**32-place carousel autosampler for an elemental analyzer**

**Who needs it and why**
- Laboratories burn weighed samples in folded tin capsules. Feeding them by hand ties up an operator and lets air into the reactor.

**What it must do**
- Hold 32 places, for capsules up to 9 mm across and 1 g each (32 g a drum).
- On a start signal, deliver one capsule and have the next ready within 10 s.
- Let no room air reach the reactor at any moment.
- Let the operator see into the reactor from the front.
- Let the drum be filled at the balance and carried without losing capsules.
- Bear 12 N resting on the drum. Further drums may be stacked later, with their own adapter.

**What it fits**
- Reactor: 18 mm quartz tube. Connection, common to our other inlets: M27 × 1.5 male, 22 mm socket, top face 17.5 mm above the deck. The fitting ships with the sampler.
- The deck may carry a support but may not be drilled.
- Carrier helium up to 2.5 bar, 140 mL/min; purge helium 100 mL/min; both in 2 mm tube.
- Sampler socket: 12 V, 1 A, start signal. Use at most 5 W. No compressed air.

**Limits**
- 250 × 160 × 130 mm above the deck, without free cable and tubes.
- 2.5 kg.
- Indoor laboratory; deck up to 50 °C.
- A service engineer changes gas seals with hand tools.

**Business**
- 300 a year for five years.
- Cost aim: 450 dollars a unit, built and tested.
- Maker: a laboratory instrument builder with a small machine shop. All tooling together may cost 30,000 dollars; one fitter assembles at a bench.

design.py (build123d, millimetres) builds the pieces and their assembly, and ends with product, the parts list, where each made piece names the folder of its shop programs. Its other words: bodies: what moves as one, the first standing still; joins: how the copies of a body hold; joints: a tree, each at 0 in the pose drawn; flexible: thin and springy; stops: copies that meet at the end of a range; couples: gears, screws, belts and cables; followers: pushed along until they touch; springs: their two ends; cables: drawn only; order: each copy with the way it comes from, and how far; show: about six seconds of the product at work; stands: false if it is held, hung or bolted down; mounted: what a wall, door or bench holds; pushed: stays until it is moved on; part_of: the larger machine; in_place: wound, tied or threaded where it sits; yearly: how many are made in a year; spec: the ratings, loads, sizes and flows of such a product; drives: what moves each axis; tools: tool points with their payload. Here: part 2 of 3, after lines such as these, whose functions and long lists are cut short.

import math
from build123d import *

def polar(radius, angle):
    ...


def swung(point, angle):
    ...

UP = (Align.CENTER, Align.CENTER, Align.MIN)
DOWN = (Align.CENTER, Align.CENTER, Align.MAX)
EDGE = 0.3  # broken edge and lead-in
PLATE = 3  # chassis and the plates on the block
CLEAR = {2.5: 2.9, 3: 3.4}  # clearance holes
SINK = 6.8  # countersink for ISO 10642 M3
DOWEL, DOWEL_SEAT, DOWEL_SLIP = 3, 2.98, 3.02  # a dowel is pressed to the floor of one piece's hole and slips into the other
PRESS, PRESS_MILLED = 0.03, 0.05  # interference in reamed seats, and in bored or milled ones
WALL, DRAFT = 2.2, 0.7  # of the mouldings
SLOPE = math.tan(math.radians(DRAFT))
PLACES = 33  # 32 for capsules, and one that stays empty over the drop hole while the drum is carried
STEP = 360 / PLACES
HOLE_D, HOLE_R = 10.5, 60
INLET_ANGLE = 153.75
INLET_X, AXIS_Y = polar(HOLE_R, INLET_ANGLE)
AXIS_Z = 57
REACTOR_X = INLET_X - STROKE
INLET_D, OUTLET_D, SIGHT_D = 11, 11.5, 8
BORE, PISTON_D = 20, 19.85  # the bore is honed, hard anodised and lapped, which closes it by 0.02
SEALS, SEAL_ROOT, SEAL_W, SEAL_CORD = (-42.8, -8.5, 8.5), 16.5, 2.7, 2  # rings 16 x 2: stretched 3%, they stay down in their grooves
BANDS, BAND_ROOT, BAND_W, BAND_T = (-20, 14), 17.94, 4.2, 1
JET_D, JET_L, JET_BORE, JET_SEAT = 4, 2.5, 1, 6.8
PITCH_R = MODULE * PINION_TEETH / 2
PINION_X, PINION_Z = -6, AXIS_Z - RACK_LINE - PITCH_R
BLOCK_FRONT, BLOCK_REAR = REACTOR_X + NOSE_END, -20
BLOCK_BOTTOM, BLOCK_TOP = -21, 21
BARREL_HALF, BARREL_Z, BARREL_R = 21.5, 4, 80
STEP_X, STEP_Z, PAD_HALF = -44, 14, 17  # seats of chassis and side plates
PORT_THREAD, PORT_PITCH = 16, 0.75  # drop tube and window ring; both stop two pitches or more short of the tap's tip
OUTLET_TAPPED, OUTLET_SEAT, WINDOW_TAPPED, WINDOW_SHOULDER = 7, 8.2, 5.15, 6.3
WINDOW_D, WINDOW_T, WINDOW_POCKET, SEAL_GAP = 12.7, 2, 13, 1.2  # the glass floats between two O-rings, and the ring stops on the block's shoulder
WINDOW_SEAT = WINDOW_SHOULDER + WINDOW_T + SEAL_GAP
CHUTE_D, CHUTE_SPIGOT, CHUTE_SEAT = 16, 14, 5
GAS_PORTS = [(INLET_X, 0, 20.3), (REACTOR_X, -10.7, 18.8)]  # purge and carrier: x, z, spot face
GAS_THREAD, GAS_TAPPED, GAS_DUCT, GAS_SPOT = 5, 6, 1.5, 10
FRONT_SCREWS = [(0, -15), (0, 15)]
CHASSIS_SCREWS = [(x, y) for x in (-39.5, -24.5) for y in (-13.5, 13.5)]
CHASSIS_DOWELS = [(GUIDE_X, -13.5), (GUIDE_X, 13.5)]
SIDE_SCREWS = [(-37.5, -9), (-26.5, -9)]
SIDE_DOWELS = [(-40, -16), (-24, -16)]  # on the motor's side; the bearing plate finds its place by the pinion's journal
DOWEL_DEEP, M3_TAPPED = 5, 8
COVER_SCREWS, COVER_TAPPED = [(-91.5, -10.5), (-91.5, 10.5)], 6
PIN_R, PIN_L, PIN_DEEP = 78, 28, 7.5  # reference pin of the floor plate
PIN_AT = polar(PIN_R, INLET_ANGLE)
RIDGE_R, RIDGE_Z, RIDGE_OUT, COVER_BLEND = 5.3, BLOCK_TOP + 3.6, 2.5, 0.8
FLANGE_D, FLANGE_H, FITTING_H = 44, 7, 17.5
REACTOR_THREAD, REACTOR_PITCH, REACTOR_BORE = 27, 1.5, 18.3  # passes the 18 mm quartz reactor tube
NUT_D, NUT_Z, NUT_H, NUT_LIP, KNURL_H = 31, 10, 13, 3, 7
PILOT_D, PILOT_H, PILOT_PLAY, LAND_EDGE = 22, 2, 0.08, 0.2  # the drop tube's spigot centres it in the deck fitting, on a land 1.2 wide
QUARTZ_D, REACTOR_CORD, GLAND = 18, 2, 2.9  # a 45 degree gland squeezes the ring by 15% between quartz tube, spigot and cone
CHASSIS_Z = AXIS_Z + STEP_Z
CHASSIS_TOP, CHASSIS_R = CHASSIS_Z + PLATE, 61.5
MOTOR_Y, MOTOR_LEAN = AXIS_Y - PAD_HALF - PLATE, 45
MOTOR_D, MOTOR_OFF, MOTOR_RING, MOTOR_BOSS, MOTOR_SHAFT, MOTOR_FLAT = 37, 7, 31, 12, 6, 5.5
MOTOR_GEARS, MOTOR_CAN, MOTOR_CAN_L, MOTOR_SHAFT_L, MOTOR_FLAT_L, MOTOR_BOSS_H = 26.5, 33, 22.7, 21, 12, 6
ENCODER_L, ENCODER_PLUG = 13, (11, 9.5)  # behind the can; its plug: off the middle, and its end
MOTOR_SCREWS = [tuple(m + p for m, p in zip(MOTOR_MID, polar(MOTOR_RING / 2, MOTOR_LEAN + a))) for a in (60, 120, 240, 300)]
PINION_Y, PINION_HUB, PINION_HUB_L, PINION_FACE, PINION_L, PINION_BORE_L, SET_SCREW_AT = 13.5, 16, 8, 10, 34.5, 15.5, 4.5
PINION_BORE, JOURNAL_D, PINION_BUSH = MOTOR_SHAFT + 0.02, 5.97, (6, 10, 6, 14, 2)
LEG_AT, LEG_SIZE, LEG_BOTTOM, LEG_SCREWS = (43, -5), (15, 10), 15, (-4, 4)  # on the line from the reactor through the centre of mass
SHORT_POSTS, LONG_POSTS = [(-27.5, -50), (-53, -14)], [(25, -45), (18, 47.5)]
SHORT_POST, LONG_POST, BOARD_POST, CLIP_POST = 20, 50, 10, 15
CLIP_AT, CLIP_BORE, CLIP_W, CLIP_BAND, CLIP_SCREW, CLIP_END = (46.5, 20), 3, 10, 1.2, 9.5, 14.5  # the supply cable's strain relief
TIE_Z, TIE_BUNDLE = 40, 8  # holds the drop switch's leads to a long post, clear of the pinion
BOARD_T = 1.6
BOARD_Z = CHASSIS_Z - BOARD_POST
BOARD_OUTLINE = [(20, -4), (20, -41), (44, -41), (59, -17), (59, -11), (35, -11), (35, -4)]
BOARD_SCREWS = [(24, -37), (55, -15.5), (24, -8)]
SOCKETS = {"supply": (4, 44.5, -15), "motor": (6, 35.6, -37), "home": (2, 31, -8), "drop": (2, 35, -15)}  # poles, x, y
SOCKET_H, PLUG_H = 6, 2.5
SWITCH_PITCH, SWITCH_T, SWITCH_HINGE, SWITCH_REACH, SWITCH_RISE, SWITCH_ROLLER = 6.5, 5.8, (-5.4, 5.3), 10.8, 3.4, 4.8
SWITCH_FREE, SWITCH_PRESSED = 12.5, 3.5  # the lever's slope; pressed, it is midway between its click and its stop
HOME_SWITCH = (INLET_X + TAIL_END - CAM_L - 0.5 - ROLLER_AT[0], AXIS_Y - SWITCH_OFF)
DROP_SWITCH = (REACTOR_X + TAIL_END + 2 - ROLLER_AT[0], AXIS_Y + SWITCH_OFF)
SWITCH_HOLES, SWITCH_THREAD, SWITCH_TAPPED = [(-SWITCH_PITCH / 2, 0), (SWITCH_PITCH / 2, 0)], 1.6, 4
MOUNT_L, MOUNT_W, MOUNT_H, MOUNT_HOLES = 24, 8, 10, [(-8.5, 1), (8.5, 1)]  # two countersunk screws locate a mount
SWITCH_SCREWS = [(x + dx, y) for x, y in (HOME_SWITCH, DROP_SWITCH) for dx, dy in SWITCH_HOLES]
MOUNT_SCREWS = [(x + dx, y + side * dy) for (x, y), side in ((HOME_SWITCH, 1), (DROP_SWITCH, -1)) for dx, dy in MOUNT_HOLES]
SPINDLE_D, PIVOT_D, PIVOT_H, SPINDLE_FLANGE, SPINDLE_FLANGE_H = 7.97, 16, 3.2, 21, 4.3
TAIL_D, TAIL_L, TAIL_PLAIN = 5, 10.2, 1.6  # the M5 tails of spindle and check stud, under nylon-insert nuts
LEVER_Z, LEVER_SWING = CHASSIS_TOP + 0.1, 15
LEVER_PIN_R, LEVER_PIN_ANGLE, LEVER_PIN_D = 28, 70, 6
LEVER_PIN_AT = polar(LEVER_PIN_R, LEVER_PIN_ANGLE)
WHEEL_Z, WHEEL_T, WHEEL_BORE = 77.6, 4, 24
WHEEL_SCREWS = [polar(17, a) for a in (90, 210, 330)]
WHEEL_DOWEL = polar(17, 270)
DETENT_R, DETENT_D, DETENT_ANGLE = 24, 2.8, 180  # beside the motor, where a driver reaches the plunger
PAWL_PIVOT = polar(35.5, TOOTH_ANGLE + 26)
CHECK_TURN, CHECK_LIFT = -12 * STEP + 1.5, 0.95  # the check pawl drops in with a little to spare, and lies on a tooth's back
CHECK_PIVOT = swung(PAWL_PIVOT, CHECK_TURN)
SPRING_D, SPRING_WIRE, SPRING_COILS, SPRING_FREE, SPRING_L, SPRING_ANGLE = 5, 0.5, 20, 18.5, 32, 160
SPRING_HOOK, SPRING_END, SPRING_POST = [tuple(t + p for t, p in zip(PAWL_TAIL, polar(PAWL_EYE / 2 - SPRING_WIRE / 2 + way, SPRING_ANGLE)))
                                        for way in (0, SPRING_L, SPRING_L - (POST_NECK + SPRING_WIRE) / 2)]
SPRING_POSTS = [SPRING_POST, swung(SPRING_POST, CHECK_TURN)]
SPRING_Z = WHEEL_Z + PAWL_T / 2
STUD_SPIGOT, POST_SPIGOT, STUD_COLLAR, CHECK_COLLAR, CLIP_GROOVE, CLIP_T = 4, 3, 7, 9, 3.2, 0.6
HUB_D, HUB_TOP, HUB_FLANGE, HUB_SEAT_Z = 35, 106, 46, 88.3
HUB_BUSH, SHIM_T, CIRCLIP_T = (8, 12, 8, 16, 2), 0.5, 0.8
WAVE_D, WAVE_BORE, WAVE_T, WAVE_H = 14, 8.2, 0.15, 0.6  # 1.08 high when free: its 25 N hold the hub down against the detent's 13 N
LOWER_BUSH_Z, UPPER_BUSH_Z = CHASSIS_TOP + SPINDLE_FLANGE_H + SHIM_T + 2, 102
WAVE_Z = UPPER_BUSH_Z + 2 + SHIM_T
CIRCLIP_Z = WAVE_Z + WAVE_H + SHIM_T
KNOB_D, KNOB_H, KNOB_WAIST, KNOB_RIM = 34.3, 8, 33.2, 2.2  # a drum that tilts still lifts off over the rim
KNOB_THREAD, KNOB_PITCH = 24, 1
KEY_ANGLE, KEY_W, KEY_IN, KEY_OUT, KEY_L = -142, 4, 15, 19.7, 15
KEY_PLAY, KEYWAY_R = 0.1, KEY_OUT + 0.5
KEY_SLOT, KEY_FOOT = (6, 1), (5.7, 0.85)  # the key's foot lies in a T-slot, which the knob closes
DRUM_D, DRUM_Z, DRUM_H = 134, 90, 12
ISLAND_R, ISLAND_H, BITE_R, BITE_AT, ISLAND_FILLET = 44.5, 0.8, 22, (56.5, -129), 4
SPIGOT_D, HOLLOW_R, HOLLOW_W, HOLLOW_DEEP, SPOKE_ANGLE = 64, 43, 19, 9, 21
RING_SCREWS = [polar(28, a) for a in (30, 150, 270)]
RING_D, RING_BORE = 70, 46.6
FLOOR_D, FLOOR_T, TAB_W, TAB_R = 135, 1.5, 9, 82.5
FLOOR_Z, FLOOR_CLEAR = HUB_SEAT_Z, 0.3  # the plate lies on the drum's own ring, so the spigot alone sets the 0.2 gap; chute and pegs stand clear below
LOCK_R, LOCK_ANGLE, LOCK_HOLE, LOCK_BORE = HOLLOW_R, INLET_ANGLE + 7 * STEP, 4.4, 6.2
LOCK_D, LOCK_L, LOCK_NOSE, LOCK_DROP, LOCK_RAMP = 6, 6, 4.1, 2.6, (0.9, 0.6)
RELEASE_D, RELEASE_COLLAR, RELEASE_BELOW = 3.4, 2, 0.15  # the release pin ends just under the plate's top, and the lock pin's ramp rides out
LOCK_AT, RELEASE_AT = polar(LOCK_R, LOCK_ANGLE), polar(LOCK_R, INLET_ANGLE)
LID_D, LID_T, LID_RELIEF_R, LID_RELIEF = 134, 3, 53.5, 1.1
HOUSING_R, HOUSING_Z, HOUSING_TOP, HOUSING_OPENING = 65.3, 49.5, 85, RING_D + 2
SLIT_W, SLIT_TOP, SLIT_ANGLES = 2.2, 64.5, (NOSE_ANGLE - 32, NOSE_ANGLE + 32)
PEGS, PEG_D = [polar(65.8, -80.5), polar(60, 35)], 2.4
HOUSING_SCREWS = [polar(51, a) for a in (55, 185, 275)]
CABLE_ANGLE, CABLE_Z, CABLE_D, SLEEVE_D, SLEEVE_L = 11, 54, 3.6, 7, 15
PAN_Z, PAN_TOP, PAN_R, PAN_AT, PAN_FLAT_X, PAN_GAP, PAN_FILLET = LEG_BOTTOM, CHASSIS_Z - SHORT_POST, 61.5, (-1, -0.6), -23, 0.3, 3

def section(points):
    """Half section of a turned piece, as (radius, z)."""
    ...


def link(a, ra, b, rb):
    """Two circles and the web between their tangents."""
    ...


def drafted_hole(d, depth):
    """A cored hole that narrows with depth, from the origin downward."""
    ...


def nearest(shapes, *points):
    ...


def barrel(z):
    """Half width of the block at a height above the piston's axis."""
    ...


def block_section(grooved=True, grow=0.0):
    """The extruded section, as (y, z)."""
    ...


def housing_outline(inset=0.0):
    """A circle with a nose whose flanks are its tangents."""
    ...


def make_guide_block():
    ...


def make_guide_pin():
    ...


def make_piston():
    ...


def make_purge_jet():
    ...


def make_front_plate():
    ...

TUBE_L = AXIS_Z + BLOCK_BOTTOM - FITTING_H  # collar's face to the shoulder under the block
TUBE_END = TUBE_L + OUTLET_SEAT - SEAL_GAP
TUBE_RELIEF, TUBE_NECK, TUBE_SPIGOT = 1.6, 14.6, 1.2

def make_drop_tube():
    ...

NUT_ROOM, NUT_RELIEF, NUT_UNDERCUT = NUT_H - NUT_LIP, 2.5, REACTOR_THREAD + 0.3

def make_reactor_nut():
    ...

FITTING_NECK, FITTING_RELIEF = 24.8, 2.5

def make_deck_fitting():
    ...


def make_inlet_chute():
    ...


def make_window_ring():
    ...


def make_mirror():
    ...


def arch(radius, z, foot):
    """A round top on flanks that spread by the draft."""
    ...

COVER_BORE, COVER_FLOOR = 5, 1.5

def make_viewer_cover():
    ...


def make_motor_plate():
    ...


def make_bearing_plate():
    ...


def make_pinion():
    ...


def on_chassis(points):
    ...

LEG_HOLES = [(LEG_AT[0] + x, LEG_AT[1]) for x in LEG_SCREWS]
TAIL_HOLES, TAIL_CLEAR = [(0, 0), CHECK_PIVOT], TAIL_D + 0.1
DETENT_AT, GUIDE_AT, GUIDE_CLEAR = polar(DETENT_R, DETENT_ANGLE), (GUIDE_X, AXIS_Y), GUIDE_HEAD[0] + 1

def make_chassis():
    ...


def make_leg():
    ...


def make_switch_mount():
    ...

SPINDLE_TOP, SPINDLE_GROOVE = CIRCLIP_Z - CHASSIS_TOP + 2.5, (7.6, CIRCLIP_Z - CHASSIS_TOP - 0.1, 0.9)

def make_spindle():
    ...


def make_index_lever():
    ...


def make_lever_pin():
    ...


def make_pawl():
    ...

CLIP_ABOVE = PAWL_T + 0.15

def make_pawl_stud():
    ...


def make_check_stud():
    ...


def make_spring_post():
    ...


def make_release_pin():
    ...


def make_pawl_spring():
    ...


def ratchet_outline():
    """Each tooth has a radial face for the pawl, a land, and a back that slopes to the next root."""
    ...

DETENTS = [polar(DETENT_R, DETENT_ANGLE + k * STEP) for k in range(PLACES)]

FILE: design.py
def make_ratchet_wheel():
    with BuildPart() as wheel:
        extrude(ratchet_outline(), WHEEL_T)
        with Locations((0, 0, WHEEL_T)):
            CounterSinkHole(WHEEL_BORE / 2, WHEEL_BORE / 2 + EDGE, counter_sink_angle=90)
        with Locations(*DETENTS):
            Cone(DETENT_D / 2, 0, DETENT_D / 2, align=UP, mode=Mode.SUBTRACT)  # 90 degree seats for the plunger's ball
        with Locations(WHEEL_DOWEL):
            Hole(DOWEL_SLIP / 2)
        with Locations(*[Plane((x, y, 0), z_dir=(0, 0, -1)) for x, y in WHEEL_SCREWS]):
            CounterSinkHole(CLEAR[3] / 2, SINK / 2, counter_sink_angle=90)
    return wheel.part


# ---------------------------------------------------------------- hub, drum and lid
HUB_Z = WHEEL_Z + WHEEL_T  # the hub's origin is its face on the wheel
HUB_SEAT, HUB_H, HUB_PILOT, HUB_NECK, HUB_RELIEF, HUB_SPIGOT_H = HUB_SEAT_Z - HUB_Z, HUB_TOP - HUB_Z, -2.6, 22.6, 1.6, 5
HUB_FIT, HUB_RECESS, HUB_TAPPED, HUB_DOWEL_DEEP = HUB_D - 0.07, 17, 5, 4
HUB_OUTSIDE = [(WHEEL_BORE / 2 - 0.02 - EDGE, HUB_PILOT), (WHEEL_BORE / 2 - 0.02, HUB_PILOT + EDGE), (WHEEL_BORE / 2 - 0.02, 0), (HUB_FLANGE / 2, 0), (HUB_FLANGE / 2, HUB_SEAT - EDGE), (HUB_FLANGE / 2 - EDGE, HUB_SEAT),
               (HUB_FIT / 2, HUB_SEAT), (HUB_FIT / 2, HUB_H - 0.6), (HUB_FIT / 2 - 0.6, HUB_H), (HUB_NECK / 2, HUB_H), (HUB_NECK / 2, HUB_H + HUB_RELIEF), (KNOB_THREAD / 2, HUB_H + HUB_RELIEF),
               (KNOB_THREAD / 2, HUB_H + HUB_SPIGOT_H - 0.6), (KNOB_THREAD / 2 - 0.6, HUB_H + HUB_SPIGOT_H)]
UPPER_SEAT, LOWER_SEAT = UPPER_BUSH_Z - HUB_Z, LOWER_BUSH_Z - HUB_Z
HUB_INSIDE = [(HUB_RECESS / 2, HUB_H + HUB_SPIGOT_H), (HUB_RECESS / 2, UPPER_SEAT), (HUB_BUSH[1] / 2 + EDGE, UPPER_SEAT), (HUB_BUSH[1] / 2, UPPER_SEAT - EDGE),
              (HUB_BUSH[1] / 2, LOWER_SEAT + EDGE), (HUB_BUSH[1] / 2 + EDGE, LOWER_SEAT), (HUB_RECESS / 2, LOWER_SEAT), (HUB_RECESS / 2, HUB_PILOT)]


def key_outline(width):
    """The key seen from outside: square above, round below."""
    with BuildSketch() as sketch:
        Rectangle(width, KEY_L - KEY_W / 2, align=(Align.CENTER, Align.MAX))
        with Locations((0, KEY_W / 2 - KEY_L)):
            Circle(width / 2)
    return sketch.sketch


KEY_PLANE = Plane((*polar(KEY_IN, KEY_ANGLE), HUB_H), x_dir=(*polar(1, KEY_ANGLE + 90), 0), z_dir=(*polar(1, KEY_ANGLE), 0))


def make_hub():
    with BuildPart() as hub:
        revolve(section(HUB_OUTSIDE + HUB_INSIDE), Axis.Z)
        for width, height in ((KEY_W, KEY_OUT - KEY_IN), KEY_SLOT):
            extrude(KEY_PLANE * key_outline(width), height, mode=Mode.SUBTRACT)
        with Locations(*WHEEL_SCREWS):
            Cylinder(1.5, HUB_TAPPED, align=UP, mode=Mode.SUBTRACT)
        with Locations(WHEEL_DOWEL):
            Cylinder(DOWEL_SEAT / 2, HUB_DOWEL_DEEP, align=UP, mode=Mode.SUBTRACT)
    return hub.part


def make_key():
    with BuildPart() as key:
        for width, height in ((KEY_W + PRESS, KEY_OUT - KEY_IN), KEY_FOOT):
            extrude(key_outline(width), height)
    return key.part


KNOB_ROOM, KNOB_UNDERCUT = 6.6, KNOB_THREAD + 0.3
KNOB = [(KNOB_THREAD / 2, 0), (KNOB_WAIST / 2 - EDGE, 0), (KNOB_WAIST / 2, EDGE), (KNOB_WAIST / 2, KNOB_H - KNOB_RIM - 0.8), (KNOB_D / 2, KNOB_H - KNOB_RIM), (KNOB_D / 2, KNOB_H - 0.9),
        (KNOB_D / 2 - 0.9, KNOB_H), (0, KNOB_H), (0, KNOB_ROOM), (KNOB_UNDERCUT / 2, KNOB_ROOM), (KNOB_UNDERCUT / 2, HUB_SPIGOT_H), (KNOB_THREAD / 2, HUB_SPIGOT_H)]


def make_knob():
    with BuildPart() as knob:
        revolve(section(KNOB), Axis.Z)
    return knob.part


SAMPLE_HOLES = [polar(HOLE_R, INLET_ANGLE + k * STEP) for k in range(PLACES)]
SPIGOT_H, RING_TAPPED = DRUM_Z - HUB_SEAT_Z, 6


def island_outline():
    with BuildSketch() as sketch:
        Circle(ISLAND_R)
        with Locations(polar(*BITE_AT)):
            Circle(BITE_R, mode=Mode.SUBTRACT)
        fillet(sketch.vertices().filter_by(lambda v: v.X < 0), ISLAND_FILLET)
    return sketch.sketch


def hollow_outline():
    """A ring, less the spoke that holds the lock pin."""
    with BuildSketch() as sketch:
        with BuildLine(mode=Mode.PRIVATE):
            way = CenterArc((0, 0), HOLLOW_R, LOCK_ANGLE + SPOKE_ANGLE, 360 - 2 * SPOKE_ANGLE)
        SlotArc(way, HOLLOW_W)
    return sketch.sketch


DRUM_R, DRUM_CROWN, HOLE_LEAD, CROWN_LEAD = DRUM_D / 2, DRUM_H + ISLAND_H, 0.2, 0.6
DRUM_SPIGOT = [(SPIGOT_D / 2 - EDGE, -SPIGOT_H), (SPIGOT_D / 2, EDGE - SPIGOT_H), (SPIGOT_D / 2, 0)]
DRUM_RIM = [(DRUM_R - 0.6, 0), (DRUM_R, 0.6), (DRUM_R, DRUM_H - EDGE), (DRUM_R - EDGE, DRUM_H)]
DRUM_BORE = [(HUB_D / 2, DRUM_H), (HUB_D / 2, 0.8 - SPIGOT_H), (HUB_D / 2 + 0.8, -SPIGOT_H)]


def make_drum():
    with BuildPart() as drum:
        revolve(section(DRUM_SPIGOT + DRUM_RIM + DRUM_BORE), Axis.Z)
        with BuildSketch(Plane.XY.offset(DRUM_H)):
            add(island_outline())
            Circle(HUB_D / 2, mode=Mode.SUBTRACT)
        extrude(amount=ISLAND_H)
        with Locations((0, 0, DRUM_CROWN)):
            Cone(HUB_D / 2, HUB_D / 2 + CROWN_LEAD, CROWN_LEAD, align=DOWN, mode=Mode.SUBTRACT)  # leads the bore past the knob's rim
        extrude(hollow_outline(), HOLLOW_DEEP, dir=(0, 0, 1), mode=Mode.SUBTRACT)
        with Locations(LOCK_AT):
            Cylinder(LOCK_BORE / 2, HOLLOW_DEEP, align=UP, mode=Mode.SUBTRACT)
        with BuildSketch():
            Rectangle(KEYWAY_R, KEY_W + KEY_PLAY, rotation=KEY_ANGLE, align=(Align.MIN, Align.CENTER))
        extrude(amount=2 * DRUM_H, both=True, mode=Mode.SUBTRACT)
        with Locations(Plane.XY.offset(DRUM_H)), Locations(*SAMPLE_HOLES):
            CounterSinkHole(HOLE_D / 2, HOLE_D / 2 + HOLE_LEAD, counter_sink_angle=90)
        with Locations(*[(x, y, -SPIGOT_H) for x, y in RING_SCREWS]):
            Cylinder(1.5, RING_TAPPED, align=UP, mode=Mode.SUBTRACT)
    return drum.part


LOCK_H = LOCK_DROP + LOCK_L
LOCK_PIN = [(0, 0), (LOCK_NOSE / 2 - LOCK_RAMP[0], 0), (LOCK_NOSE / 2, LOCK_RAMP[1]), (LOCK_NOSE / 2, LOCK_DROP), (LOCK_D / 2, LOCK_DROP), (LOCK_D / 2, LOCK_H - EDGE), (LOCK_D / 2 - EDGE, LOCK_H), (0, LOCK_H)]


def make_lock_pin():
    with BuildPart() as pin:  # its weight drops it; its shoulder on the floor plate keeps it in the drum
        revolve(section(LOCK_PIN), Axis.Z)
    return pin.part


def floor_outline():
    """The lock's hole, the drop hole and the tab lie on +x."""
    with BuildSketch() as sketch:
        Circle(FLOOR_D / 2)
        Rectangle(TAB_R, TAB_W, align=(Align.MIN, Align.CENTER))
        fillet(sketch.vertices().filter_by(lambda v: v.X > HOLE_R and abs(v.Y) > 1), 1)
        Circle(SPIGOT_D / 2 + 0.15, mode=Mode.SUBTRACT)
        with Locations((LOCK_R, 0)):
            Circle(LOCK_HOLE / 2, mode=Mode.SUBTRACT)
        with Locations((HOLE_R, 0)):
            Circle(INLET_D / 2 - 0.1, mode=Mode.SUBTRACT)
        with Locations((PIN_R, 0)):
            SlotOverall(DOWEL + 1.5, DOWEL + 0.2, mode=Mode.SUBTRACT)
    return sketch.sketch


def make_floor_plate():
    with BuildPart() as floor:
        extrude(floor_outline(), FLOOR_T)
    return floor.part


def retaining_ring_outline():
    with BuildSketch() as sketch:
        Circle(RING_D / 2)
        Circle(RING_BORE / 2, mode=Mode.SUBTRACT)
    return sketch.sketch


def make_retaining_ring():
    with BuildPart() as ring:  # carries the floor plate; its screws lie flush, so the drum stands level on the bench
        extrude(retaining_ring_outline(), PLATE)
        with Locations(*[Plane((x, y, 0), z_dir=(0, 0, -1)) for x, y in RING_SCREWS]):
            CounterSinkHole(CLEAR[3] / 2, SINK / 2, counter_sink_angle=90)
    return ring.part


def lid_bore():
    with BuildSketch() as sketch:
        Circle(HUB_D / 2 + EDGE)
        Rectangle(KEYWAY_R, KEY_W + 0.8, rotation=KEY_ANGLE, align=(Align.MIN, Align.CENTER))
        fillet(sketch.vertices().filter_by(lambda v: math.hypot(v.X, v.Y) > KEY_OUT), 1.05)
    return sketch.sketch


def make_lid():
    with BuildPart() as lid:
        Cylinder(LID_D / 2, LID_T, align=UP)
        chamfer(lid.edges().filter_by(GeomType.CIRCLE).sort_by(Axis.Z)[0], EDGE)
        Cylinder(LID_RELIEF_R, LID_RELIEF, align=UP, mode=Mode.SUBTRACT)  # only the rim lies on the drum
        extrude(lid_bore(), LID_T, mode=Mode.SUBTRACT)
    return lid.part


# ---------------------------------------------------------------- covers and board
def block_way():
    """Where the block passes through the housing, open downward."""
    waist, foot = BARREL_Z + 1.5, BLOCK_BOTTOM - 1
    half = barrel(waist) + 0.45
    with BuildSketch(Plane.YZ) as sketch:
        with Locations((AXIS_Y, AXIS_Z)):
            with Locations((0, EDGE)):
                add(block_section(False, 0.4))
            Polygon((-half, waist), (-half - 0.5, foot), (half + 0.5, foot), (half, waist), align=None)
    return sketch.sketch


def radial(angle, radius, z):
    return Plane((*polar(radius, angle), z), x_dir=(*polar(1, angle + 90), 0), z_dir=(*polar(1, angle), 0))


SLEEVE_NECK = 5.4


HOUSING_H, BOSS_H, CUP_D = HOUSING_TOP - HOUSING_Z, HOUSING_TOP - CHASSIS_TOP, 6.4


def housing_skin(inset=0.0, corner=0.6):
    with BuildPart() as skin:
        extrude(Plane.XY.offset(HOUSING_Z) * housing_outline(inset), HOUSING_H - inset, taper=DRAFT)
        fillet(skin.edges().group_by(Axis.Z)[-1], corner)
    return skin.part


def screw_cup(depth):
    """Hangs from a wall whose outer face is at z = 0."""
    r, root = CUP_D / 2 + 1.5, 0.7
    with BuildPart() as cup:
        with BuildSketch(Plane.XZ) as half:
            flank = r + (depth - WALL) * SLOPE
            Polygon((0, 0), (0, -depth), (r, -depth), (flank, -WALL), (flank + 1, -WALL), (flank + 1, 0), align=None)
            fillet(nearest(half.vertices(), (flank, -WALL)), root)
        revolve(axis=Axis.Z)
    return cup.part


def make_housing():
    with BuildPart() as housing:  # its origin is on the deck, under the spindle
        add(housing_skin())
        add(housing_skin(WALL, 0.8), mode=Mode.SUBTRACT)
        with Locations(Plane.XY.offset(HOUSING_TOP)):
            with Locations(*HOUSING_SCREWS):  # cups that stand on the chassis
                add(screw_cup(BOSS_H))
                add(drafted_hole(CUP_D, BOSS_H - WALL), mode=Mode.SUBTRACT)
                Hole(CLEAR[3] / 2, BOSS_H)
            Hole(HOUSING_OPENING / 2)
            with Locations(RELEASE_AT):
                Hole(RELEASE_D / 2 + 0.6, WALL)
            with Locations(*PEGS):
                Cone(PEG_D / 2, PEG_D / 2 - 0.1, FLOOR_Z - FLOOR_CLEAR - HOUSING_TOP, align=UP)  # with the chute they catch the floor plate under a hand's push
        extrude(block_way(), -2 * HOUSING_R, mode=Mode.SUBTRACT)
        extrude(Plane.XY.offset(CHASSIS_TOP) * link((INLET_X, AXIS_Y), CHUTE_D / 2 + 0.6, PIN_AT, CHUTE_D / 2 + 0.6), BOSS_H + 1, taper=DRAFT, mode=Mode.SUBTRACT)
        notches = [(angle, SLIT_W / 2, SLIT_TOP - SLIT_W / 2) for angle in SLIT_ANGLES] + [(CABLE_ANGLE, SLEEVE_NECK / 2 + 0.02, CABLE_Z)]
        for angle, radius, z in notches:
            extrude(radial(angle, HOUSING_R, 0) * arch(radius, z, HOUSING_Z), 2 * WALL, both=True, mode=Mode.SUBTRACT)
    return housing.part


def pan_outline(inset=0.0):
    with BuildSketch() as sketch:
        with Locations(PAN_AT):
            Circle(PAN_R - inset)
        with Locations((PAN_FLAT_X + inset, 0)):
            Rectangle(HOUSING_R, 2 * HOUSING_R, align=(Align.MAX, Align.CENTER), mode=Mode.SUBTRACT)
        fillet(sketch.vertices().filter_by(lambda v: v.X < -PAN_FILLET), PAN_FILLET + 1 - inset)
    return sketch.sketch


PAN_SEAT, PAN_RIM = CHASSIS_Z - LONG_POST, PAN_TOP - WALL


def pan_skin(inset=0.0, top=PAN_RIM):
    with BuildPart() as skin:
        mouth = Plane.XY.offset(top) * pan_outline(inset - (top - PAN_RIM) * SLOPE)
        extrude(-mouth.face(), top - PAN_Z - inset, taper=DRAFT)
        fillet(skin.edges().group_by(Axis.Z)[0], PAN_FILLET - inset)
    return skin.part


def make_motor_pan():
    with BuildPart() as pan:  # its origin is on the deck, under the spindle
        add(pan_skin())
        extrude(Plane.XY.offset(PAN_RIM) * housing_outline(WALL + PAN_GAP), WALL)  # closes the housing from below
        for angle in SLIT_ANGLES:  # tapered fins find the housing's slits
            for z, width, inner, outer in ((PAN_RIM, 1.8, 4, 0.4), (SLIT_TOP - 2.5, 1.1, 3.2, 0.8)):
                with BuildSketch(Plane.XY.offset(z)), PolarLocations(HOUSING_R - (inner + outer) / 2, 1, angle):
                    Rectangle(inner - outer, width)
            loft()
        add(pan_skin(WALL, PAN_TOP), mode=Mode.SUBTRACT)
        with Locations(*[Plane((x, y, PAN_Z), z_dir=(0, 0, -1)) for x, y in LONG_POSTS]):  # cups for the screws' heads
            add(screw_cup(PAN_SEAT - PAN_Z))
            add(drafted_hole(CUP_D, PAN_SEAT - PAN_Z - WALL), mode=Mode.SUBTRACT)
            Hole(CLEAR[3] / 2, PAN_SEAT - PAN_Z)
        with Locations(*SHORT_POSTS):
            Hole(CLEAR[3] / 2)
        with Locations((*LEG_AT, PAN_Z)):  # the pan comes off over the foot
            Cylinder(FOOT_HEAD / 2 + 0.5, WALL, align=UP, mode=Mode.SUBTRACT)
        with BuildSketch(Plane.YZ), Locations((AXIS_Y, AXIS_Z + BLOCK_BOTTOM - 0.5)):  # the block passes
            Polygon((-BARREL_HALF - 0.8, 0), (BARREL_HALF + 0.8, 0), (BARREL_HALF + 1.2, -BLOCK_BOTTOM), (-BARREL_HALF - 1.2, -BLOCK_BOTTOM), align=None)
        extrude(amount=-2 * HOUSING_R, mode=Mode.SUBTRACT)
    return pan.part


def board_point(x, y):
    """The board hangs with its parts downward."""
    return x, -y


def make_control_board():
    with BuildPart() as board:
        with BuildSketch():
            Polygon(*[board_point(*p) for p in reversed(BOARD_OUTLINE)], align=None)
            with Locations(*[board_point(*p) for p in BOARD_SCREWS]):
                Circle(1.6, mode=Mode.SUBTRACT)
        extrude(amount=BOARD_T)
    return board.part


# ---------------------------------------------------------------- bought parts
def screw(kind, d, length):
    """ISO 4762 cap, ISO 7380 button, ISO 10642 countersunk or ISO 4026 set screw."""
    r, tip = d / 2, 0.12 * d
    cap, button, sunk = {1.6: 1.5, 2.5: 2.25, 3: 2.75}.get(d), (0.95 * d, 0.55 * d), 1.12 * d
    head, key = {
        "cap": lambda: ([(r, 0), (cap, 0), (cap, 0.9 * d), (cap - 0.1 * d, d), (0, d)], 0.8 * d),
        "button": lambda: ([(r, 0), (button[0], 0), (button[0], 0.15 * button[1]), (0.8 * button[0], 0.65 * button[1]), (0.45 * button[0], button[1]), (0, button[1])], 0.64 * d),
        "sunk": lambda: ([(r, r - sunk), (sunk, 0), (0, 0)], 0.64 * d),
        "set": lambda: ([(r, 0), (0, 0)], 0.5 * d),
    }[kind]()
    with BuildPart() as part:
        revolve(section([(0, -length), (r - tip, -length), (r, tip - length), *head]), Axis.Z)
        with BuildSketch(Plane.XY.offset(head[-1][1])):
            RegularPolygon(key / 2, 6, major_radius=False)
        extrude(amount=-0.4 * d, mode=Mode.SUBTRACT)
    return part.part


def ring(bore, outside, height):
    with BuildPart() as part:
        Cylinder(outside / 2, height, align=UP)
        if bore:
            Hole(bore / 2)
    return part.part


def nut(d, flats, height, insert=0):
    with BuildPart() as part:
        with BuildSketch():
            RegularPolygon(flats / 2, 6, major_radius=False)
        extrude(amount=height)
        if insert:
            with Locations((0, 0, height)):
                Cone(0.47 * flats, 0.4 * flats, insert, align=UP)
        Hole(d / 2)
    return part.part


def dowel(length):
    with BuildPart() as part:
        Cylinder(DOWEL / 2, length, align=UP)
        chamfer(part.edges().filter_by(GeomType.CIRCLE), EDGE)
    return part.part


def o_ring(bore, cord):
    with BuildPart() as part:
        Torus((bore + cord) / 2, cord / 2)
    return part.part


def bush(bore, outside, length, flange, t):
    with BuildPart() as part:
        revolve(section([(bore / 2, t - length), (outside / 2 - 0.4, t - length), (outside / 2, t - length + 0.4), (outside / 2, 0), (flange / 2, 0), (flange / 2, t), (bore / 2, t)]), Axis.Z)
    return part.part


def standoff(d, flats, length, tail, tapped):
    with BuildPart() as part:
        with BuildSketch():
            RegularPolygon(flats / 2, 6, major_radius=False, rotation=30)
        extrude(amount=length)
        Cylinder(d / 2, tail, align=DOWN)
        with Locations((0, 0, length)):
            Hole(d / 2, tapped)
    return part.part


def make_guide_band():
    with BuildPart() as band:
        Cylinder(BAND_ROOT / 2 + BAND_T, BAND_W - 0.2)
        Hole(BAND_ROOT / 2)
        Box(BORE, 1, BAND_W, align=(Align.MIN, Align.CENTER, Align.CENTER), mode=Mode.SUBTRACT)
    return band.part


def make_e_clip():
    with BuildPart() as clip:
        with BuildSketch():
            Circle(3.5)
            Circle(CLIP_GROOVE / 2, mode=Mode.SUBTRACT)
            Rectangle(4, 2.7, align=(Align.MIN, Align.CENTER), mode=Mode.SUBTRACT)
        extrude(amount=CLIP_T)
    return clip.part


def make_circlip():
    inner = SPINDLE_GROOVE[0] / 2
    with BuildPart() as clip:
        with BuildSketch():
            with Locations((0, 0.3)):
                Circle(inner + 1.2)
            with Locations((0, -0.6 * inner)):
                Rectangle(6.6, inner + 3.2, align=(Align.CENTER, Align.MAX))
            Circle(inner + 3.2, mode=Mode.INTERSECT)
            Circle(inner, mode=Mode.SUBTRACT)
            Rectangle(1.8, 3 * inner, align=(Align.CENTER, Align.MAX), mode=Mode.SUBTRACT)
            with Locations((-2.1, -5.4), (2.1, -5.4)):
                Circle(0.6, mode=Mode.SUBTRACT)
        extrude(amount=CIRCLIP_T)
    return clip.part


def make_wave_washer():
    wave = (WAVE_H - WAVE_T) / 2
    rims = [Edge.make_spline([(*polar(d / 2, a), wave + polar(wave, 3 * a)[0]) for a in range(0, 360, 10)], periodic=True) for d in (WAVE_BORE, WAVE_D)]
    with BuildPart() as washer:
        extrude(Face.make_surface_from_curves(*rims), amount=WAVE_T, dir=(0, 0, 1))
    return washer.part


FITTING_L = 12


def make_gas_fitting():
    with BuildPart() as fitting:
        Cylinder(GAS_THREAD / 2, 4.5, align=DOWN)
        Cylinder(3.5, FITTING_L, align=UP)
        for z, h in ((0.8, 3.5), (5.8, FITTING_L - 5.8)):
            with BuildSketch(Plane.XY.offset(z)):
                RegularPolygon(4, 6, major_radius=False)
            extrude(amount=h)
        with Locations((0, 0, FITTING_L)):
            CounterBoreHole(GAS_DUCT / 2, 1.05, 7)
    return fitting.part


MOTOR_TAPPED = [tuple(a + b for a, b in zip(polar(MOTOR_RING / 2, 30 + 60 * k), (0, -MOTOR_OFF))) for k in range(6)]
MOTOR_END = -MOTOR_GEARS - MOTOR_CAN_L

def make_gear_motor():
    with BuildPart() as motor:
        with Locations((0, -MOTOR_OFF, 0)):
            Cylinder(MOTOR_D / 2, MOTOR_GEARS, align=DOWN)
            Cylinder(MOTOR_CAN / 2, -MOTOR_END, align=DOWN)
        fillet(motor.edges().filter_by(GeomType.CIRCLE).group_by(Axis.Z)[0], 2)
        with Locations(*MOTOR_TAPPED):
            Hole(1.5, 3)
        Cylinder(MOTOR_BOSS / 2, MOTOR_BOSS_H, align=UP)
        Cylinder(MOTOR_SHAFT / 2 + 0.03, 2 * MOTOR_BOSS_H, mode=Mode.SUBTRACT)
        with Locations((0, -MOTOR_OFF, MOTOR_END)):
            Cylinder(5, 2.5, align=DOWN)  # rear bearing
            Cylinder(7, ENCODER_L, align=DOWN)  # the encoder's magnet
            with Locations((0, 0, -2.5)):
                Cylinder(MOTOR_CAN / 2 - 1, BOARD_T, align=DOWN)  # its board
                with Locations((0, -ENCODER_PLUG[0])):
                    Box(15, 6, ENCODER_PLUG[1] - 2.5, align=DOWN)  # keyed plug for six wires
    return motor.part


def make_motor_shaft():
    with BuildPart() as shaft:
        with Locations((0, 0, 0.1 - MOTOR_BOSS_H)):
            Cylinder(MOTOR_SHAFT / 2, MOTOR_SHAFT_L + MOTOR_BOSS_H - 0.1, align=UP)
        chamfer(shaft.edges().group_by(Axis.Z)[-1], 0.5)
        with Locations((0, MOTOR_FLAT - MOTOR_SHAFT / 2, MOTOR_SHAFT_L - MOTOR_FLAT_L)):
            Box(MOTOR_SHAFT, MOTOR_SHAFT, MOTOR_FLAT_L, align=(Align.CENTER, Align.MIN, Align.MIN), mode=Mode.SUBTRACT)
    return shaft.part


BALL_PLUNGER_D = 6  # thread, M
BALL_PLUNGER_L = 14  # body length, without the nose
BALL_PLUNGER_NOSE = 3.5  # ball diameter
BALL_PLUNGER_S = 1  # stroke; the nose stands out as far
BALL_PLUNGER_SLOT = 1  # screwdriver slot's width; 0 with a hexagon socket
BALL_PLUNGER_HEX = 0  # hexagon socket across flats; 0 with a slot
BALL_PLUNGER_DEEP = 1.2  # depth of the slot or socket


def make_ball_plunger_body():
    r = BALL_PLUNGER_NOSE / 2
    lip = 0.12 * r
    mouth = math.sqrt(r * r - max(0, r - BALL_PLUNGER_S - lip) ** 2) + 0.02
    with BuildPart() as body:
        with Locations((0, 0, -BALL_PLUNGER_L / 2)):
            Cylinder(BALL_PLUNGER_D / 2, BALL_PLUNGER_L)
        chamfer(body.edges().filter_by(GeomType.CIRCLE), 0.08 * BALL_PLUNGER_D)
        with Locations((0, 0, -lip / 2)):
            Cylinder(mouth, lip, mode=Mode.SUBTRACT)  # rolled in, keeps the ball
        with Locations((0, 0, -lip - 0.3 * BALL_PLUNGER_L)):
            Cylinder(r + 0.05, 0.6 * BALL_PLUNGER_L, mode=Mode.SUBTRACT)  # room for the spring
        if BALL_PLUNGER_SLOT:
            with Locations((0, 0, BALL_PLUNGER_DEEP / 2 - BALL_PLUNGER_L)):
                Box(2 * BALL_PLUNGER_D, BALL_PLUNGER_SLOT, BALL_PLUNGER_DEEP, mode=Mode.SUBTRACT)
        else:
            with BuildSketch(Plane.XY.offset(-BALL_PLUNGER_L)):
                RegularPolygon(BALL_PLUNGER_HEX / 2, 6, major_radius=False)
            extrude(amount=BALL_PLUNGER_DEEP, mode=Mode.SUBTRACT)
    return body.part


def make_ball_plunger_ball():
    with BuildPart() as ball:
        with Locations((0, 0, BALL_PLUNGER_S - BALL_PLUNGER_NOSE / 2)):
            Sphere(BALL_PLUNGER_NOSE / 2)
    return ball.part


PLUNGER_PRESSED = 0.15  # with its ball in a seat of the wheel: 8 N there, and 13 N between seats
BALL_Z = WHEEL_Z + DETENT_D / 2 - BALL_PLUNGER_NOSE / math.sqrt(2)
PLUNGER_Z = BALL_Z + BALL_PLUNGER_NOSE / 2 - BALL_PLUNGER_S + PLUNGER_PRESSED
SWITCH_PINS = (-5.08, 0, 5.08)


def make_switch_case():
    with BuildPart() as case:
        with Locations((0, 1.75, 0)):
            Box(12.8, 6.5, SWITCH_T, align=UP)
        with Locations(*SWITCH_HOLES):
            Hole(1)
        with Locations((-1.5, 3.6, SWITCH_T / 2)):
            Box(2.5, 2.8, 1.7, mode=Mode.SUBTRACT)  # the plunger's guide
        with Locations((*SWITCH_HINGE, SWITCH_T / 2)):
            Cylinder(0.65, 3.4, mode=Mode.SUBTRACT)
        with Locations(*[(x, -3.25, SWITCH_T / 2) for x in SWITCH_PINS]):
            Box(0.5, 3.5, 1.2)  # terminals
    return case.part


def make_switch_lever():
    with BuildPart() as lever:
        with Locations(Location((*SWITCH_HINGE, SWITCH_T / 2), (0, 0, SWITCH_PRESSED))):
            Cylinder(0.6, 3.2)
            with Locations((SWITCH_REACH / 2, 0, 0)):
                Box(SWITCH_REACH, 0.3, 3.2)
            with Locations(*[(SWITCH_REACH, SWITCH_RISE / 2 + 0.3, z) for z in (-1.45, 1.45)]):
                Box(2, SWITCH_RISE + 0.9, 0.3)
            with Locations((SWITCH_REACH, SWITCH_RISE, 0)):
                Cylinder(SWITCH_ROLLER / 2, 2.6)
        with Locations(Location((-1.5, 4.5, SWITCH_T / 2), (90, 0, 0))):
            Cylinder(0.8, 2)
    return lever.part


# The foot, set within 4 mm either way, takes the overhang off the reactor's joint
FOOT_D = 6  # thread diameter, major
FOOT_PITCH = 1  # thread pitch, coarse
FOOT_L = 20  # length under the head or collar
FOOT_HEAD = 24  # head diameter
FOOT_K = 5  # height of the knurled disc
FOOT_H = 5  # height over the seat, with the collar
FOOT_COLLAR = 12  # collar diameter; hidden in the disc in the low form
FOOT_N = 69  # grooves of the knurl


def make_foot_screw():
    top = (Align.CENTER, Align.CENTER, Align.MAX)
    with BuildPart() as screw:
        with Locations((0, 0, FOOT_H)):
            Cylinder(FOOT_HEAD / 2, FOOT_K, align=top)
        chamfer(screw.edges(), FOOT_K * 0.12)
        with Locations((0, 0, FOOT_H - FOOT_K / 2)), PolarLocations(FOOT_HEAD / 2, FOOT_N):
            Box(0.6, 0.6, FOOT_K, rotation=(0, 0, 45), mode=Mode.SUBTRACT)  # straight knurl
        with Locations((0, 0, FOOT_H - FOOT_K / 2)):
            Cylinder(FOOT_COLLAR / 2, FOOT_H - FOOT_K / 2, align=top)
        Cylinder(FOOT_D / 2, FOOT_L, align=top)
        chamfer(screw.faces().sort_by(Axis.Z)[0].edges(), FOOT_PITCH * 0.6)
    return screw.part


def make_cable_sleeve():
    r, neck, inner = SLEEVE_D / 2, SLEEVE_NECK / 2, -WALL - 0.3
    with BuildPart() as sleeve:  # its neck sits in the housing's notch
        revolve(section([(CABLE_D / 2, inner - 1.5), (r - 0.6, inner - 1.5), (r, inner), (neck, inner), (neck, 0), (r, 0), (r - 0.6, SLEEVE_L - 4), (r, SLEEVE_L - 3), (r - 0.6, SLEEVE_L), (CABLE_D / 2, SLEEVE_L)]), Axis.Z)
    return sleeve.part


def make_cable_clip():
    with BuildPart() as clip:
        with BuildSketch(Plane.XZ):
            Rectangle(CLIP_END, 2 * CLIP_BAND, align=(Align.MIN, Align.MIN))
            with Locations((0, CLIP_BORE / 2 + CLIP_BAND)):
                Circle(CLIP_BORE / 2 + CLIP_BAND)
                Circle(CLIP_BORE / 2, mode=Mode.SUBTRACT)
        extrude(amount=CLIP_W / 2, both=True)
        fillet(clip.edges().filter_by(Axis.Z).group_by(Axis.X)[-1], 0.4 * CLIP_W)
        with Locations((CLIP_SCREW, 0)):
            Hole(2.2)
    return clip.part


def make_cable_tie():
    with BuildPart() as tie:
        Cylinder(TIE_BUNDLE / 2 + 1, 2.5)
        with Locations((TIE_BUNDLE / 2, 0)):
            Box(3.6, 5, 4.7, align=(Align.MIN, Align.CENTER, Align.CENTER))  # the head
        Hole(TIE_BUNDLE / 2)
    return tie.part


def socket(poles):
    with BuildPart() as header:  # JST PH, top entry
        Box(2 * poles + 1.9, 4.5, SOCKET_H, align=UP)
        with Locations((0, 0, 1.5)):
            Box(2 * poles + 0.9, 3.5, SOCKET_H, align=UP, mode=Mode.SUBTRACT)
            with Locations((0, 2, 0)):
                Box(1.2, 1, SOCKET_H, align=UP, mode=Mode.SUBTRACT)  # keyway
    return header.part


def plug(poles):
    with BuildPart() as housing:
        with Locations((0, 0, 1.5)):
            Box(2 * poles + 0.94, 3.54, SOCKET_H - 1.5, align=UP)  # friction lock
            with Locations((0, 1.9, 0)):
                Box(1, 0.6, SOCKET_H - 1.5, align=UP)
        with Locations((0, 0, SOCKET_H)):
            Box(2 * poles + 1.8, 4.5, PLUG_H, align=UP)
    return housing.part


# ---------------------------------------------------------------- assembly
def at(x, y, z, axis=(0, 0, 1), x_dir=None):
    return Location(Plane((x, y, z), z_dir=axis, x_dir=x_dir or ((0, 1, 0) if axis[0] else (1, 0, 0))))


def spun(x, y, z, angle):
    return Location((x, y, z), (0, 0, angle))


BELOW, FORWARD, BACK, NEAR, FAR = (0, 0, -1), (-1, 0, 0), (1, 0, 0), (0, -1, 0), (0, 1, 0)
TOP_Z, UNDER_Z = AXIS_Z + BLOCK_TOP, AXIS_Z + BLOCK_BOTTOM
BEARING_Y = AXIS_Y + PAD_HALF
SWITCH_Z, CLIP_Z = CHASSIS_Z - MOUNT_H, CHASSIS_Z - CLIP_POST
TIE_AT = LONG_POSTS[1][0], LONG_POSTS[1][1] + TIE_BUNDLE / 2 - 2.75
MOTOR_PLACE = at(PINION_X, MOTOR_Y, PINION_Z, FAR, (math.sin(math.radians(MOTOR_LEAN)), 0, -math.cos(math.radians(MOTOR_LEAN))))
HOME_PLACE, DROP_PLACE = at(*HOME_SWITCH, SWITCH_Z - SWITCH_T), at(*DROP_SWITCH, SWITCH_Z, BELOW)
SPRING_TURNS = (0, CHECK_TURN)


def spring_place(turn):
    return at(*swung(SPRING_HOOK, turn), SPRING_Z, (*polar(1, SPRING_ANGLE + turn), 0), (0, 0, 1))


if __name__ == "__main__":
    sunk_3x10, sunk_3x8, button_3x6, button_3x10 = screw("sunk", 3, 10), screw("sunk", 3, 8), screw("button", 3, 6), screw("button", 3, 10)
    dowel_8, hub_bush, shim, pawl = dowel(8), bush(*HUB_BUSH), ring(8.05, 14, SHIM_T), make_pawl()
    case, lever, thin_m6, washer = make_switch_case(), make_switch_lever(), nut(6, 10, 3), ring(3.2, 7, 0.5)
    small_sockets = [at(x, y, BOARD_Z - BOARD_T, BELOW) for poles, x, y in SOCKETS.values() if poles == 2]
    supply_socket, motor_socket = [at(*SOCKETS[name][1:], BOARD_Z - BOARD_T, BELOW) for name in ("supply", "motor")]
    assembly = Compound(children=[
        at(0, AXIS_Y, AXIS_Z) * make_guide_block(),  # Guide block-1
        at(REACTOR_X, AXIS_Y, 0) * make_deck_fitting(),  # Deck fitting-1
        at(REACTOR_X, AXIS_Y, FITTING_H - PILOT_H - 0.425 * REACTOR_CORD) * o_ring(QUARTZ_D, REACTOR_CORD),  # Reactor seal-1
        at(REACTOR_X, AXIS_Y, FITTING_H) * make_drop_tube(),  # Drop tube-1
        at(REACTOR_X, AXIS_Y, NUT_Z) * make_reactor_nut(),  # Reactor nut-1
        at(REACTOR_X, AXIS_Y, UNDER_Z + OUTLET_SEAT - SEAL_GAP / 2) * o_ring(12, 1.5),  # Tube seal-1
        at(INLET_X, AXIS_Y, TOP_Z) * make_inlet_chute(),  # Inlet chute-1
        *[at(REACTOR_X, AXIS_Y, TOP_Z - depth + SEAL_GAP / 2) * o_ring(9.5, 1.5) for depth in (WINDOW_SEAT, WINDOW_SHOULDER)],  # Window seal
        at(REACTOR_X, AXIS_Y, TOP_Z - WINDOW_SEAT + SEAL_GAP) * ring(0, WINDOW_D, WINDOW_T),  # Window-1
        at(REACTOR_X, AXIS_Y, TOP_Z - WINDOW_SHOULDER) * make_window_ring(),  # Window ring-1
        *[at(x, AXIS_Y + face, AXIS_Z + z, FAR) * make_gas_fitting() for x, z, face in GAS_PORTS],  # Gas fitting
        at(*PIN_AT, TOP_Z - PIN_DEEP) * dowel(PIN_L),  # Reference pin-1
        at(*GUIDE_AT, CHASSIS_Z) * make_guide_pin(),  # Guide pin-1
        at(BLOCK_FRONT, AXIS_Y, AXIS_Z, FORWARD) * make_front_plate(),  # Front plate-1
        *[at(BLOCK_FRONT - PLATE, AXIS_Y + y, AXIS_Z + z, FORWARD) * sunk_3x10 for y, z in FRONT_SCREWS],  # Plate screw
        at(0, AXIS_Y, AXIS_Z) * make_viewer_cover(),  # Viewer cover-1
        at(REACTOR_X, AXIS_Y, AXIS_Z + RIDGE_Z, FORWARD, (0, 0, 1)) * make_mirror(),  # Mirror-1
        *[at(x, AXIS_Y + y, TOP_Z + COVER_FLOOR) * screw("cap", 2.5, 6) for x, y in COVER_SCREWS],  # Viewer screw
        at(INLET_X, AXIS_Y, AXIS_Z) * make_piston(),  # Piston-1
        at(INLET_X, AXIS_Y + JET_SEAT, AXIS_Z, FAR) * make_purge_jet(),  # Purge jet-1
        *[at(INLET_X + x, AXIS_Y, AXIS_Z, BACK) * o_ring(SEAL_ROOT, SEAL_CORD) for x in SEALS],  # Piston seal
        *[at(INLET_X + x, AXIS_Y, AXIS_Z, BACK) * make_guide_band() for x in BANDS],  # Guide band
        at(PINION_X, MOTOR_Y + PLATE, PINION_Z, NEAR) * make_motor_plate(),  # Motor plate-1
        at(PINION_X, BEARING_Y, PINION_Z, FAR, FORWARD) * make_bearing_plate(),  # Bearing plate-1
        at(PINION_X, BEARING_Y, PINION_Z, NEAR) * bush(*PINION_BUSH),  # Pinion bush-1
        *[at(x, MOTOR_Y, AXIS_Z + z, NEAR) * button_3x10 for x, z in SIDE_SCREWS],  # Seat screw
        *[at(x, BEARING_Y + PLATE + 0.5, AXIS_Z + z, FAR) * button_3x10 for x, z in SIDE_SCREWS],  # Seat screw
        *[at(x, AXIS_Y - PAD_HALF + DOWEL_DEEP, AXIS_Z + z, NEAR) * dowel_8 for x, z in SIDE_DOWELS],  # Dowel
        MOTOR_PLACE * make_gear_motor(),  # Gear motor-1
        at(PINION_X, MOTOR_Y, PINION_Z, FAR) * make_motor_shaft(),  # Motor shaft-1
        *[at(PINION_X + x, MOTOR_Y + PLATE, PINION_Z + z, FAR) * washer for x, z in MOTOR_SCREWS],  # Washer
        *[at(PINION_X + x, MOTOR_Y + PLATE + 0.5, PINION_Z + z, FAR) * screw("cap", 3, 6) for x, z in MOTOR_SCREWS],  # Motor screw
        *[at(x, BEARING_Y + PLATE, AXIS_Z + z, FAR) * washer for x, z in SIDE_SCREWS],  # Washer
        at(PINION_X, PINION_Y, PINION_Z, FAR, (0, 0, 1)) * make_pinion(),  # Pinion-1
        at(PINION_X, PINION_Y + SET_SCREW_AT, PINION_Z - MOTOR_FLAT + MOTOR_SHAFT / 2 - 5, BELOW) * screw("set", 4, 5),  # Pinion set screw-1
        at(0, 0, CHASSIS_Z) * make_chassis(),  # Chassis-1
        *[at(*p, CHASSIS_TOP) * button_3x10 for p in on_chassis(CHASSIS_SCREWS)],  # Seat screw
        *[at(*p, CHASSIS_Z - DOWEL_DEEP) * dowel_8 for p in on_chassis(CHASSIS_DOWELS)],  # Dowel
        at(*LEG_AT, LEG_BOTTOM) * make_leg(),  # Leg-1
        *[at(*p, CHASSIS_TOP) * sunk_3x10 for p in LEG_HOLES],  # Plate screw
        at(*LEG_AT, FOOT_H, BELOW) * make_foot_screw(),  # Foot-1
        at(*LEG_AT, LEG_BOTTOM, BELOW) * thin_m6,  # Thin nut-1
        at(0, 0, CHASSIS_TOP) * make_spindle(),  # Spindle-1
        *[at(*p, CHASSIS_Z, BELOW) * nut(TAIL_D, 8, 4.7, 1.5) for p in TAIL_HOLES],  # Tail nut
        at(0, 0, LEVER_Z) * make_index_lever(),  # Index lever-1
        at(*LEVER_PIN_AT, LEVER_Z) * make_lever_pin(),  # Lever pin-1
        at(*LEVER_PIN_AT, LEVER_Z + PLATE) * sunk_3x8,  # Short screw-1
        at(*PAWL_PIVOT, LEVER_Z + PLATE) * make_pawl_stud(),  # Pawl stud-1
        at(*CHECK_PIVOT, CHASSIS_TOP) * make_check_stud(),  # Check stud-1
        spun(*PAWL_PIVOT, WHEEL_Z, 0) * pawl,  # Pawl-1
        spun(*CHECK_PIVOT, WHEEL_Z, CHECK_TURN + CHECK_LIFT) * pawl,  # Pawl-2
        *[spun(*swung(PAWL_PIVOT, turn), WHEEL_Z + CLIP_ABOVE, turn - 90) * make_e_clip() for turn in SPRING_TURNS],  # Pawl clip
        *[at(*p, CHASSIS_TOP) * make_spring_post() for p in SPRING_POSTS],  # Spring post
        at(*RELEASE_AT, CHASSIS_TOP) * make_release_pin(),  # Release pin-1
        *[spring_place(turn) * make_pawl_spring() for turn in SPRING_TURNS],  # Pawl spring
        at(*DETENT_AT, PLUNGER_Z) * make_ball_plunger_body(),  # Detent body-1
        at(*DETENT_AT, PLUNGER_Z - PLUNGER_PRESSED) * make_ball_plunger_ball(),  # Detent ball-1
        at(*DETENT_AT, CHASSIS_Z, BELOW) * thin_m6,  # Thin nut-2
        at(0, 0, WHEEL_Z) * make_ratchet_wheel(),  # Ratchet wheel-1
        *[at(*p, WHEEL_Z, BELOW) * sunk_3x8 for p in WHEEL_SCREWS],  # Short screw
        at(*WHEEL_DOWEL, HUB_Z + HUB_DOWEL_DEEP - 8) * dowel_8,  # Dowel-5
        at(0, 0, HUB_Z) * make_hub(),  # Hub-1
        at(0, 0, LOWER_BUSH_Z, BELOW) * hub_bush,  # Hub bush-1
        at(0, 0, UPPER_BUSH_Z) * hub_bush,  # Hub bush-2
        at(0, 0, CHASSIS_TOP + SPINDLE_FLANGE_H) * shim,  # Thrust shim-1
        at(0, 0, WAVE_Z - SHIM_T) * shim,  # Thrust shim-2
        at(0, 0, WAVE_Z) * make_wave_washer(),  # Wave washer-1
        at(0, 0, CIRCLIP_Z - SHIM_T) * shim,  # Thrust shim-3
        at(0, 0, CIRCLIP_Z) * make_circlip(),  # Circlip-1
        at(0, 0, HUB_Z) * Location(KEY_PLANE) * make_key(),  # Key-1
        at(0, 0, HUB_TOP) * make_knob(),  # Knob-1
        at(0, 0, DRUM_Z) * make_drum(),  # Drum-1
        at(*LOCK_AT, FLOOR_Z + FLOOR_T) * make_lock_pin(),  # Lock pin-1
        spun(0, 0, FLOOR_Z, INLET_ANGLE) * make_floor_plate(),  # Floor plate-1
        at(0, 0, HUB_SEAT_Z - PLATE) * make_retaining_ring(),  # Retaining ring-1
        *[at(*p, HUB_SEAT_Z - PLATE, BELOW) * sunk_3x8 for p in RING_SCREWS],  # Ring screw
        at(0, 0, DRUM_Z + DRUM_H) * make_lid(),  # Lid-1
        *[spun(*p, SWITCH_Z, turn) * make_switch_mount() for p, turn in ((HOME_SWITCH, 0), (DROP_SWITCH, 180))],  # Switch mount
        *[at(*p, CHASSIS_TOP) * sunk_3x8 for p in MOUNT_SCREWS],  # Mount screw
        *[place * case for place in (HOME_PLACE, DROP_PLACE)],  # Limit switch
        *[place * lever for place in (HOME_PLACE, DROP_PLACE)],  # Switch lever
        *[at(*p, SWITCH_Z - SWITCH_T, BELOW) * screw("cap", SWITCH_THREAD, 8) for p in SWITCH_SCREWS],  # Switch screw
        *[at(*p, CHASSIS_Z, BELOW) * standoff(3, 5.5, BOARD_POST, 6, 6) for p in BOARD_SCREWS],  # Board post
        at(0, 0, BOARD_Z, BELOW) * make_control_board(),  # Control board-1
        *[at(*p, BOARD_Z - BOARD_T, BELOW) * button_3x6 for p in BOARD_SCREWS],  # Button screw
        supply_socket * socket(4),  # Supply socket-1
        supply_socket * plug(4),  # Supply plug-1
        motor_socket * socket(6),  # Motor socket-1
        motor_socket * plug(6),  # Motor plug-1
        *[place * socket(2) for place in small_sockets],  # Lead socket
        *[place * plug(2) for place in small_sockets],  # Lead plug
        at(0, 0, 0) * make_housing(),  # Housing-1
        *[at(*p, CHASSIS_TOP + WALL) * button_3x6 for p in HOUSING_SCREWS],  # Button screw
        Location(radial(CABLE_ANGLE, HOUSING_R, CABLE_Z)) * make_cable_sleeve(),  # Cable sleeve-1
        *[at(*p, CHASSIS_Z, BELOW) * standoff(3, 5.5, SHORT_POST, 6, 6) for p in SHORT_POSTS],  # Short post
        *[at(*p, CHASSIS_Z, BELOW) * standoff(3, 5.5, LONG_POST, 6, 6) for p in LONG_POSTS],  # Long post
        at(0, 0, 0) * make_motor_pan(),  # Motor pan-1
        *[at(*p, PAN_TOP - WALL, BELOW) * button_3x6 for p in SHORT_POSTS],  # Button screw
        *[at(*p, PAN_SEAT - WALL, BELOW) * button_3x6 for p in LONG_POSTS],  # Button screw
        at(*CLIP_AT, CHASSIS_Z, BELOW) * standoff(3, 5.5, CLIP_POST, 6, 6),  # Clip post-1
        at(CLIP_AT[0], CLIP_AT[1] - CLIP_SCREW, CLIP_Z, BELOW, FAR) * make_cable_clip(),  # Cable clip-1
        at(*CLIP_AT, CLIP_Z - 2 * CLIP_BAND, BELOW) * washer,  # Washer-7
        at(*CLIP_AT, CLIP_Z - 2 * CLIP_BAND - 0.5, BELOW) * button_3x6,  # Button screw-11
        at(*TIE_AT, TIE_Z) * make_cable_tie(),  # Cable tie-1
    ])


# ---------------------------------------------------------------- product
def copies(name, first, last=None):
    return [f"{name}-{k}" for k in range(first, (last or first) + 1)]


def thread(male, d, pitch, start, end):
    return {"male": male, "d": d, "pitch": pitch, "from": list(start), "to": list(end)}


def along_z(male, d, pitch, start, end):
    return thread(male, d, pitch, (0, 0, start), (0, 0, end))


def made(name, material, finish, **more):
    return {name: {"folder": name.lower().replace(" ", "_"), "material": material, "finish": finish, **more}}


def post(d, pitch, length, tail, tapped, grams):
    return {"bought": f"male-female hexagon standoff M{d} x {length} + {tail}, brass", "material": "brass", "finish": "brass", "grams": grams,
            "threads": [along_z(True, d, pitch, 0, -tail), along_z(False, d, pitch, length, length - tapped)]}


def seal(size):
    return {"bought": f"ORING {size}", "material": "rubber FKM", "finish": "black rubber"}


def world(place, *point):
    return list((place * Pos(*point)).position)


def lead(d, finish, *points):
    """A cable through points; each takes its direction from its neighbours."""
    ways = [Vector(points[min(k + 1, len(points) - 1)]) - Vector(points[max(k - 1, 0)]) for k in range(len(points))]
    return {"d": d, "finish": finish, "through": [["frame", list(p), list(w.normalized())] for p, w in zip(points, ways)]}


def pole(name, k):
    """Where a wire leaves a plug."""
    poles, x, y = SOCKETS[name]
    return x + 2 * k - poles + 1, y, BOARD_Z - BOARD_T - SOCKET_H - PLUG_H


def under(point, drop):
    return point[0], point[1], point[2] - drop


def gas_start(port):
    x, z, face = GAS_PORTS[port]
    return [(x, AXIS_Y + face + FITTING_L + out, AXIS_Z + z) for out in (-6, 0, 8)]


def put(*names, way=(0, 0, 1), travel=45):
    return {"put": list(names), "from": list(way), "travel": travel}


SUPPLY_END, IN_CLIP = pole("supply", 1.5), (CLIP_AT[1] - CLIP_SCREW, CLIP_Z - CLIP_BAND - CLIP_BORE / 2)
STEEL, ALLOY, SHEET, BRASS = "stainless steel 303", "aluminium 6061-T6", "aluminium 5052-H32", "brass C360"
PLASTIC, WHITE, SATIN = "PC-ABS V0", "#f1f1ec plastic", "anodised aluminium"
MOTOR = "gear motor 37 mm with 520 can and Hall encoder, 12 V, 10 rpm, 1 N m"
SWITCH, PLUNGER = "subminiature microswitch with lever, roller, 13 x 6, 3 A", "ball plunger M6 x 14, slot, steel, 7 to 14 N"
MOTOR_WIRES = ("red", "blue", "yellow", "green", "black", "white")  # motor, 5 V, channels A and B, ground, motor
BRONZE = {"material": "sintered bronze SINT-A50, oil-soaked", "finish": "bronze, brass-coloured"}
VERTICAL = [0, 0, 1]
PAWL_MEETS = math.degrees((LEVER_PIN_AT[0] - polar(LEVER_PIN_R, LEVER_PIN_ANGLE + STEP + 0.2)[0]) / PITCH_R)  # the motor's angle

product = {
    "name": "Carousel autosampler for an elemental analyzer",
    "yearly": 300,
    "pieces": {
        **made("Guide block", "aluminium 6063-T6", "#b9b7b2 brushed aluminium", threads=[
            thread(False, PORT_THREAD, PORT_PITCH, (REACTOR_X, 0, BLOCK_TOP), (REACTOR_X, 0, BLOCK_TOP - WINDOW_TAPPED)),
            thread(False, PORT_THREAD, PORT_PITCH, (REACTOR_X, 0, BLOCK_BOTTOM), (REACTOR_X, 0, BLOCK_BOTTOM + OUTLET_TAPPED))]),
        **made("Piston", STEEL, "polished stainless steel"),
        **made("Purge jet", STEEL, "stainless steel"),
        **made("Front plate", SHEET, SATIN),
        **made("Drop tube", STEEL, "polished stainless steel", threads=[along_z(True, PORT_THREAD, PORT_PITCH, TUBE_L + TUBE_RELIEF, TUBE_END - TUBE_SPIGOT)]),
        **made("Reactor nut", STEEL, "polished stainless steel", threads=[along_z(False, REACTOR_THREAD, REACTOR_PITCH, 0, NUT_ROOM - NUT_RELIEF)]),
        **made("Deck fitting", STEEL, "polished stainless steel", threads=[along_z(True, REACTOR_THREAD, REACTOR_PITCH, FLANGE_H + FITTING_RELIEF, FITTING_H)]),
        **made("Inlet chute", STEEL, "stainless steel"),
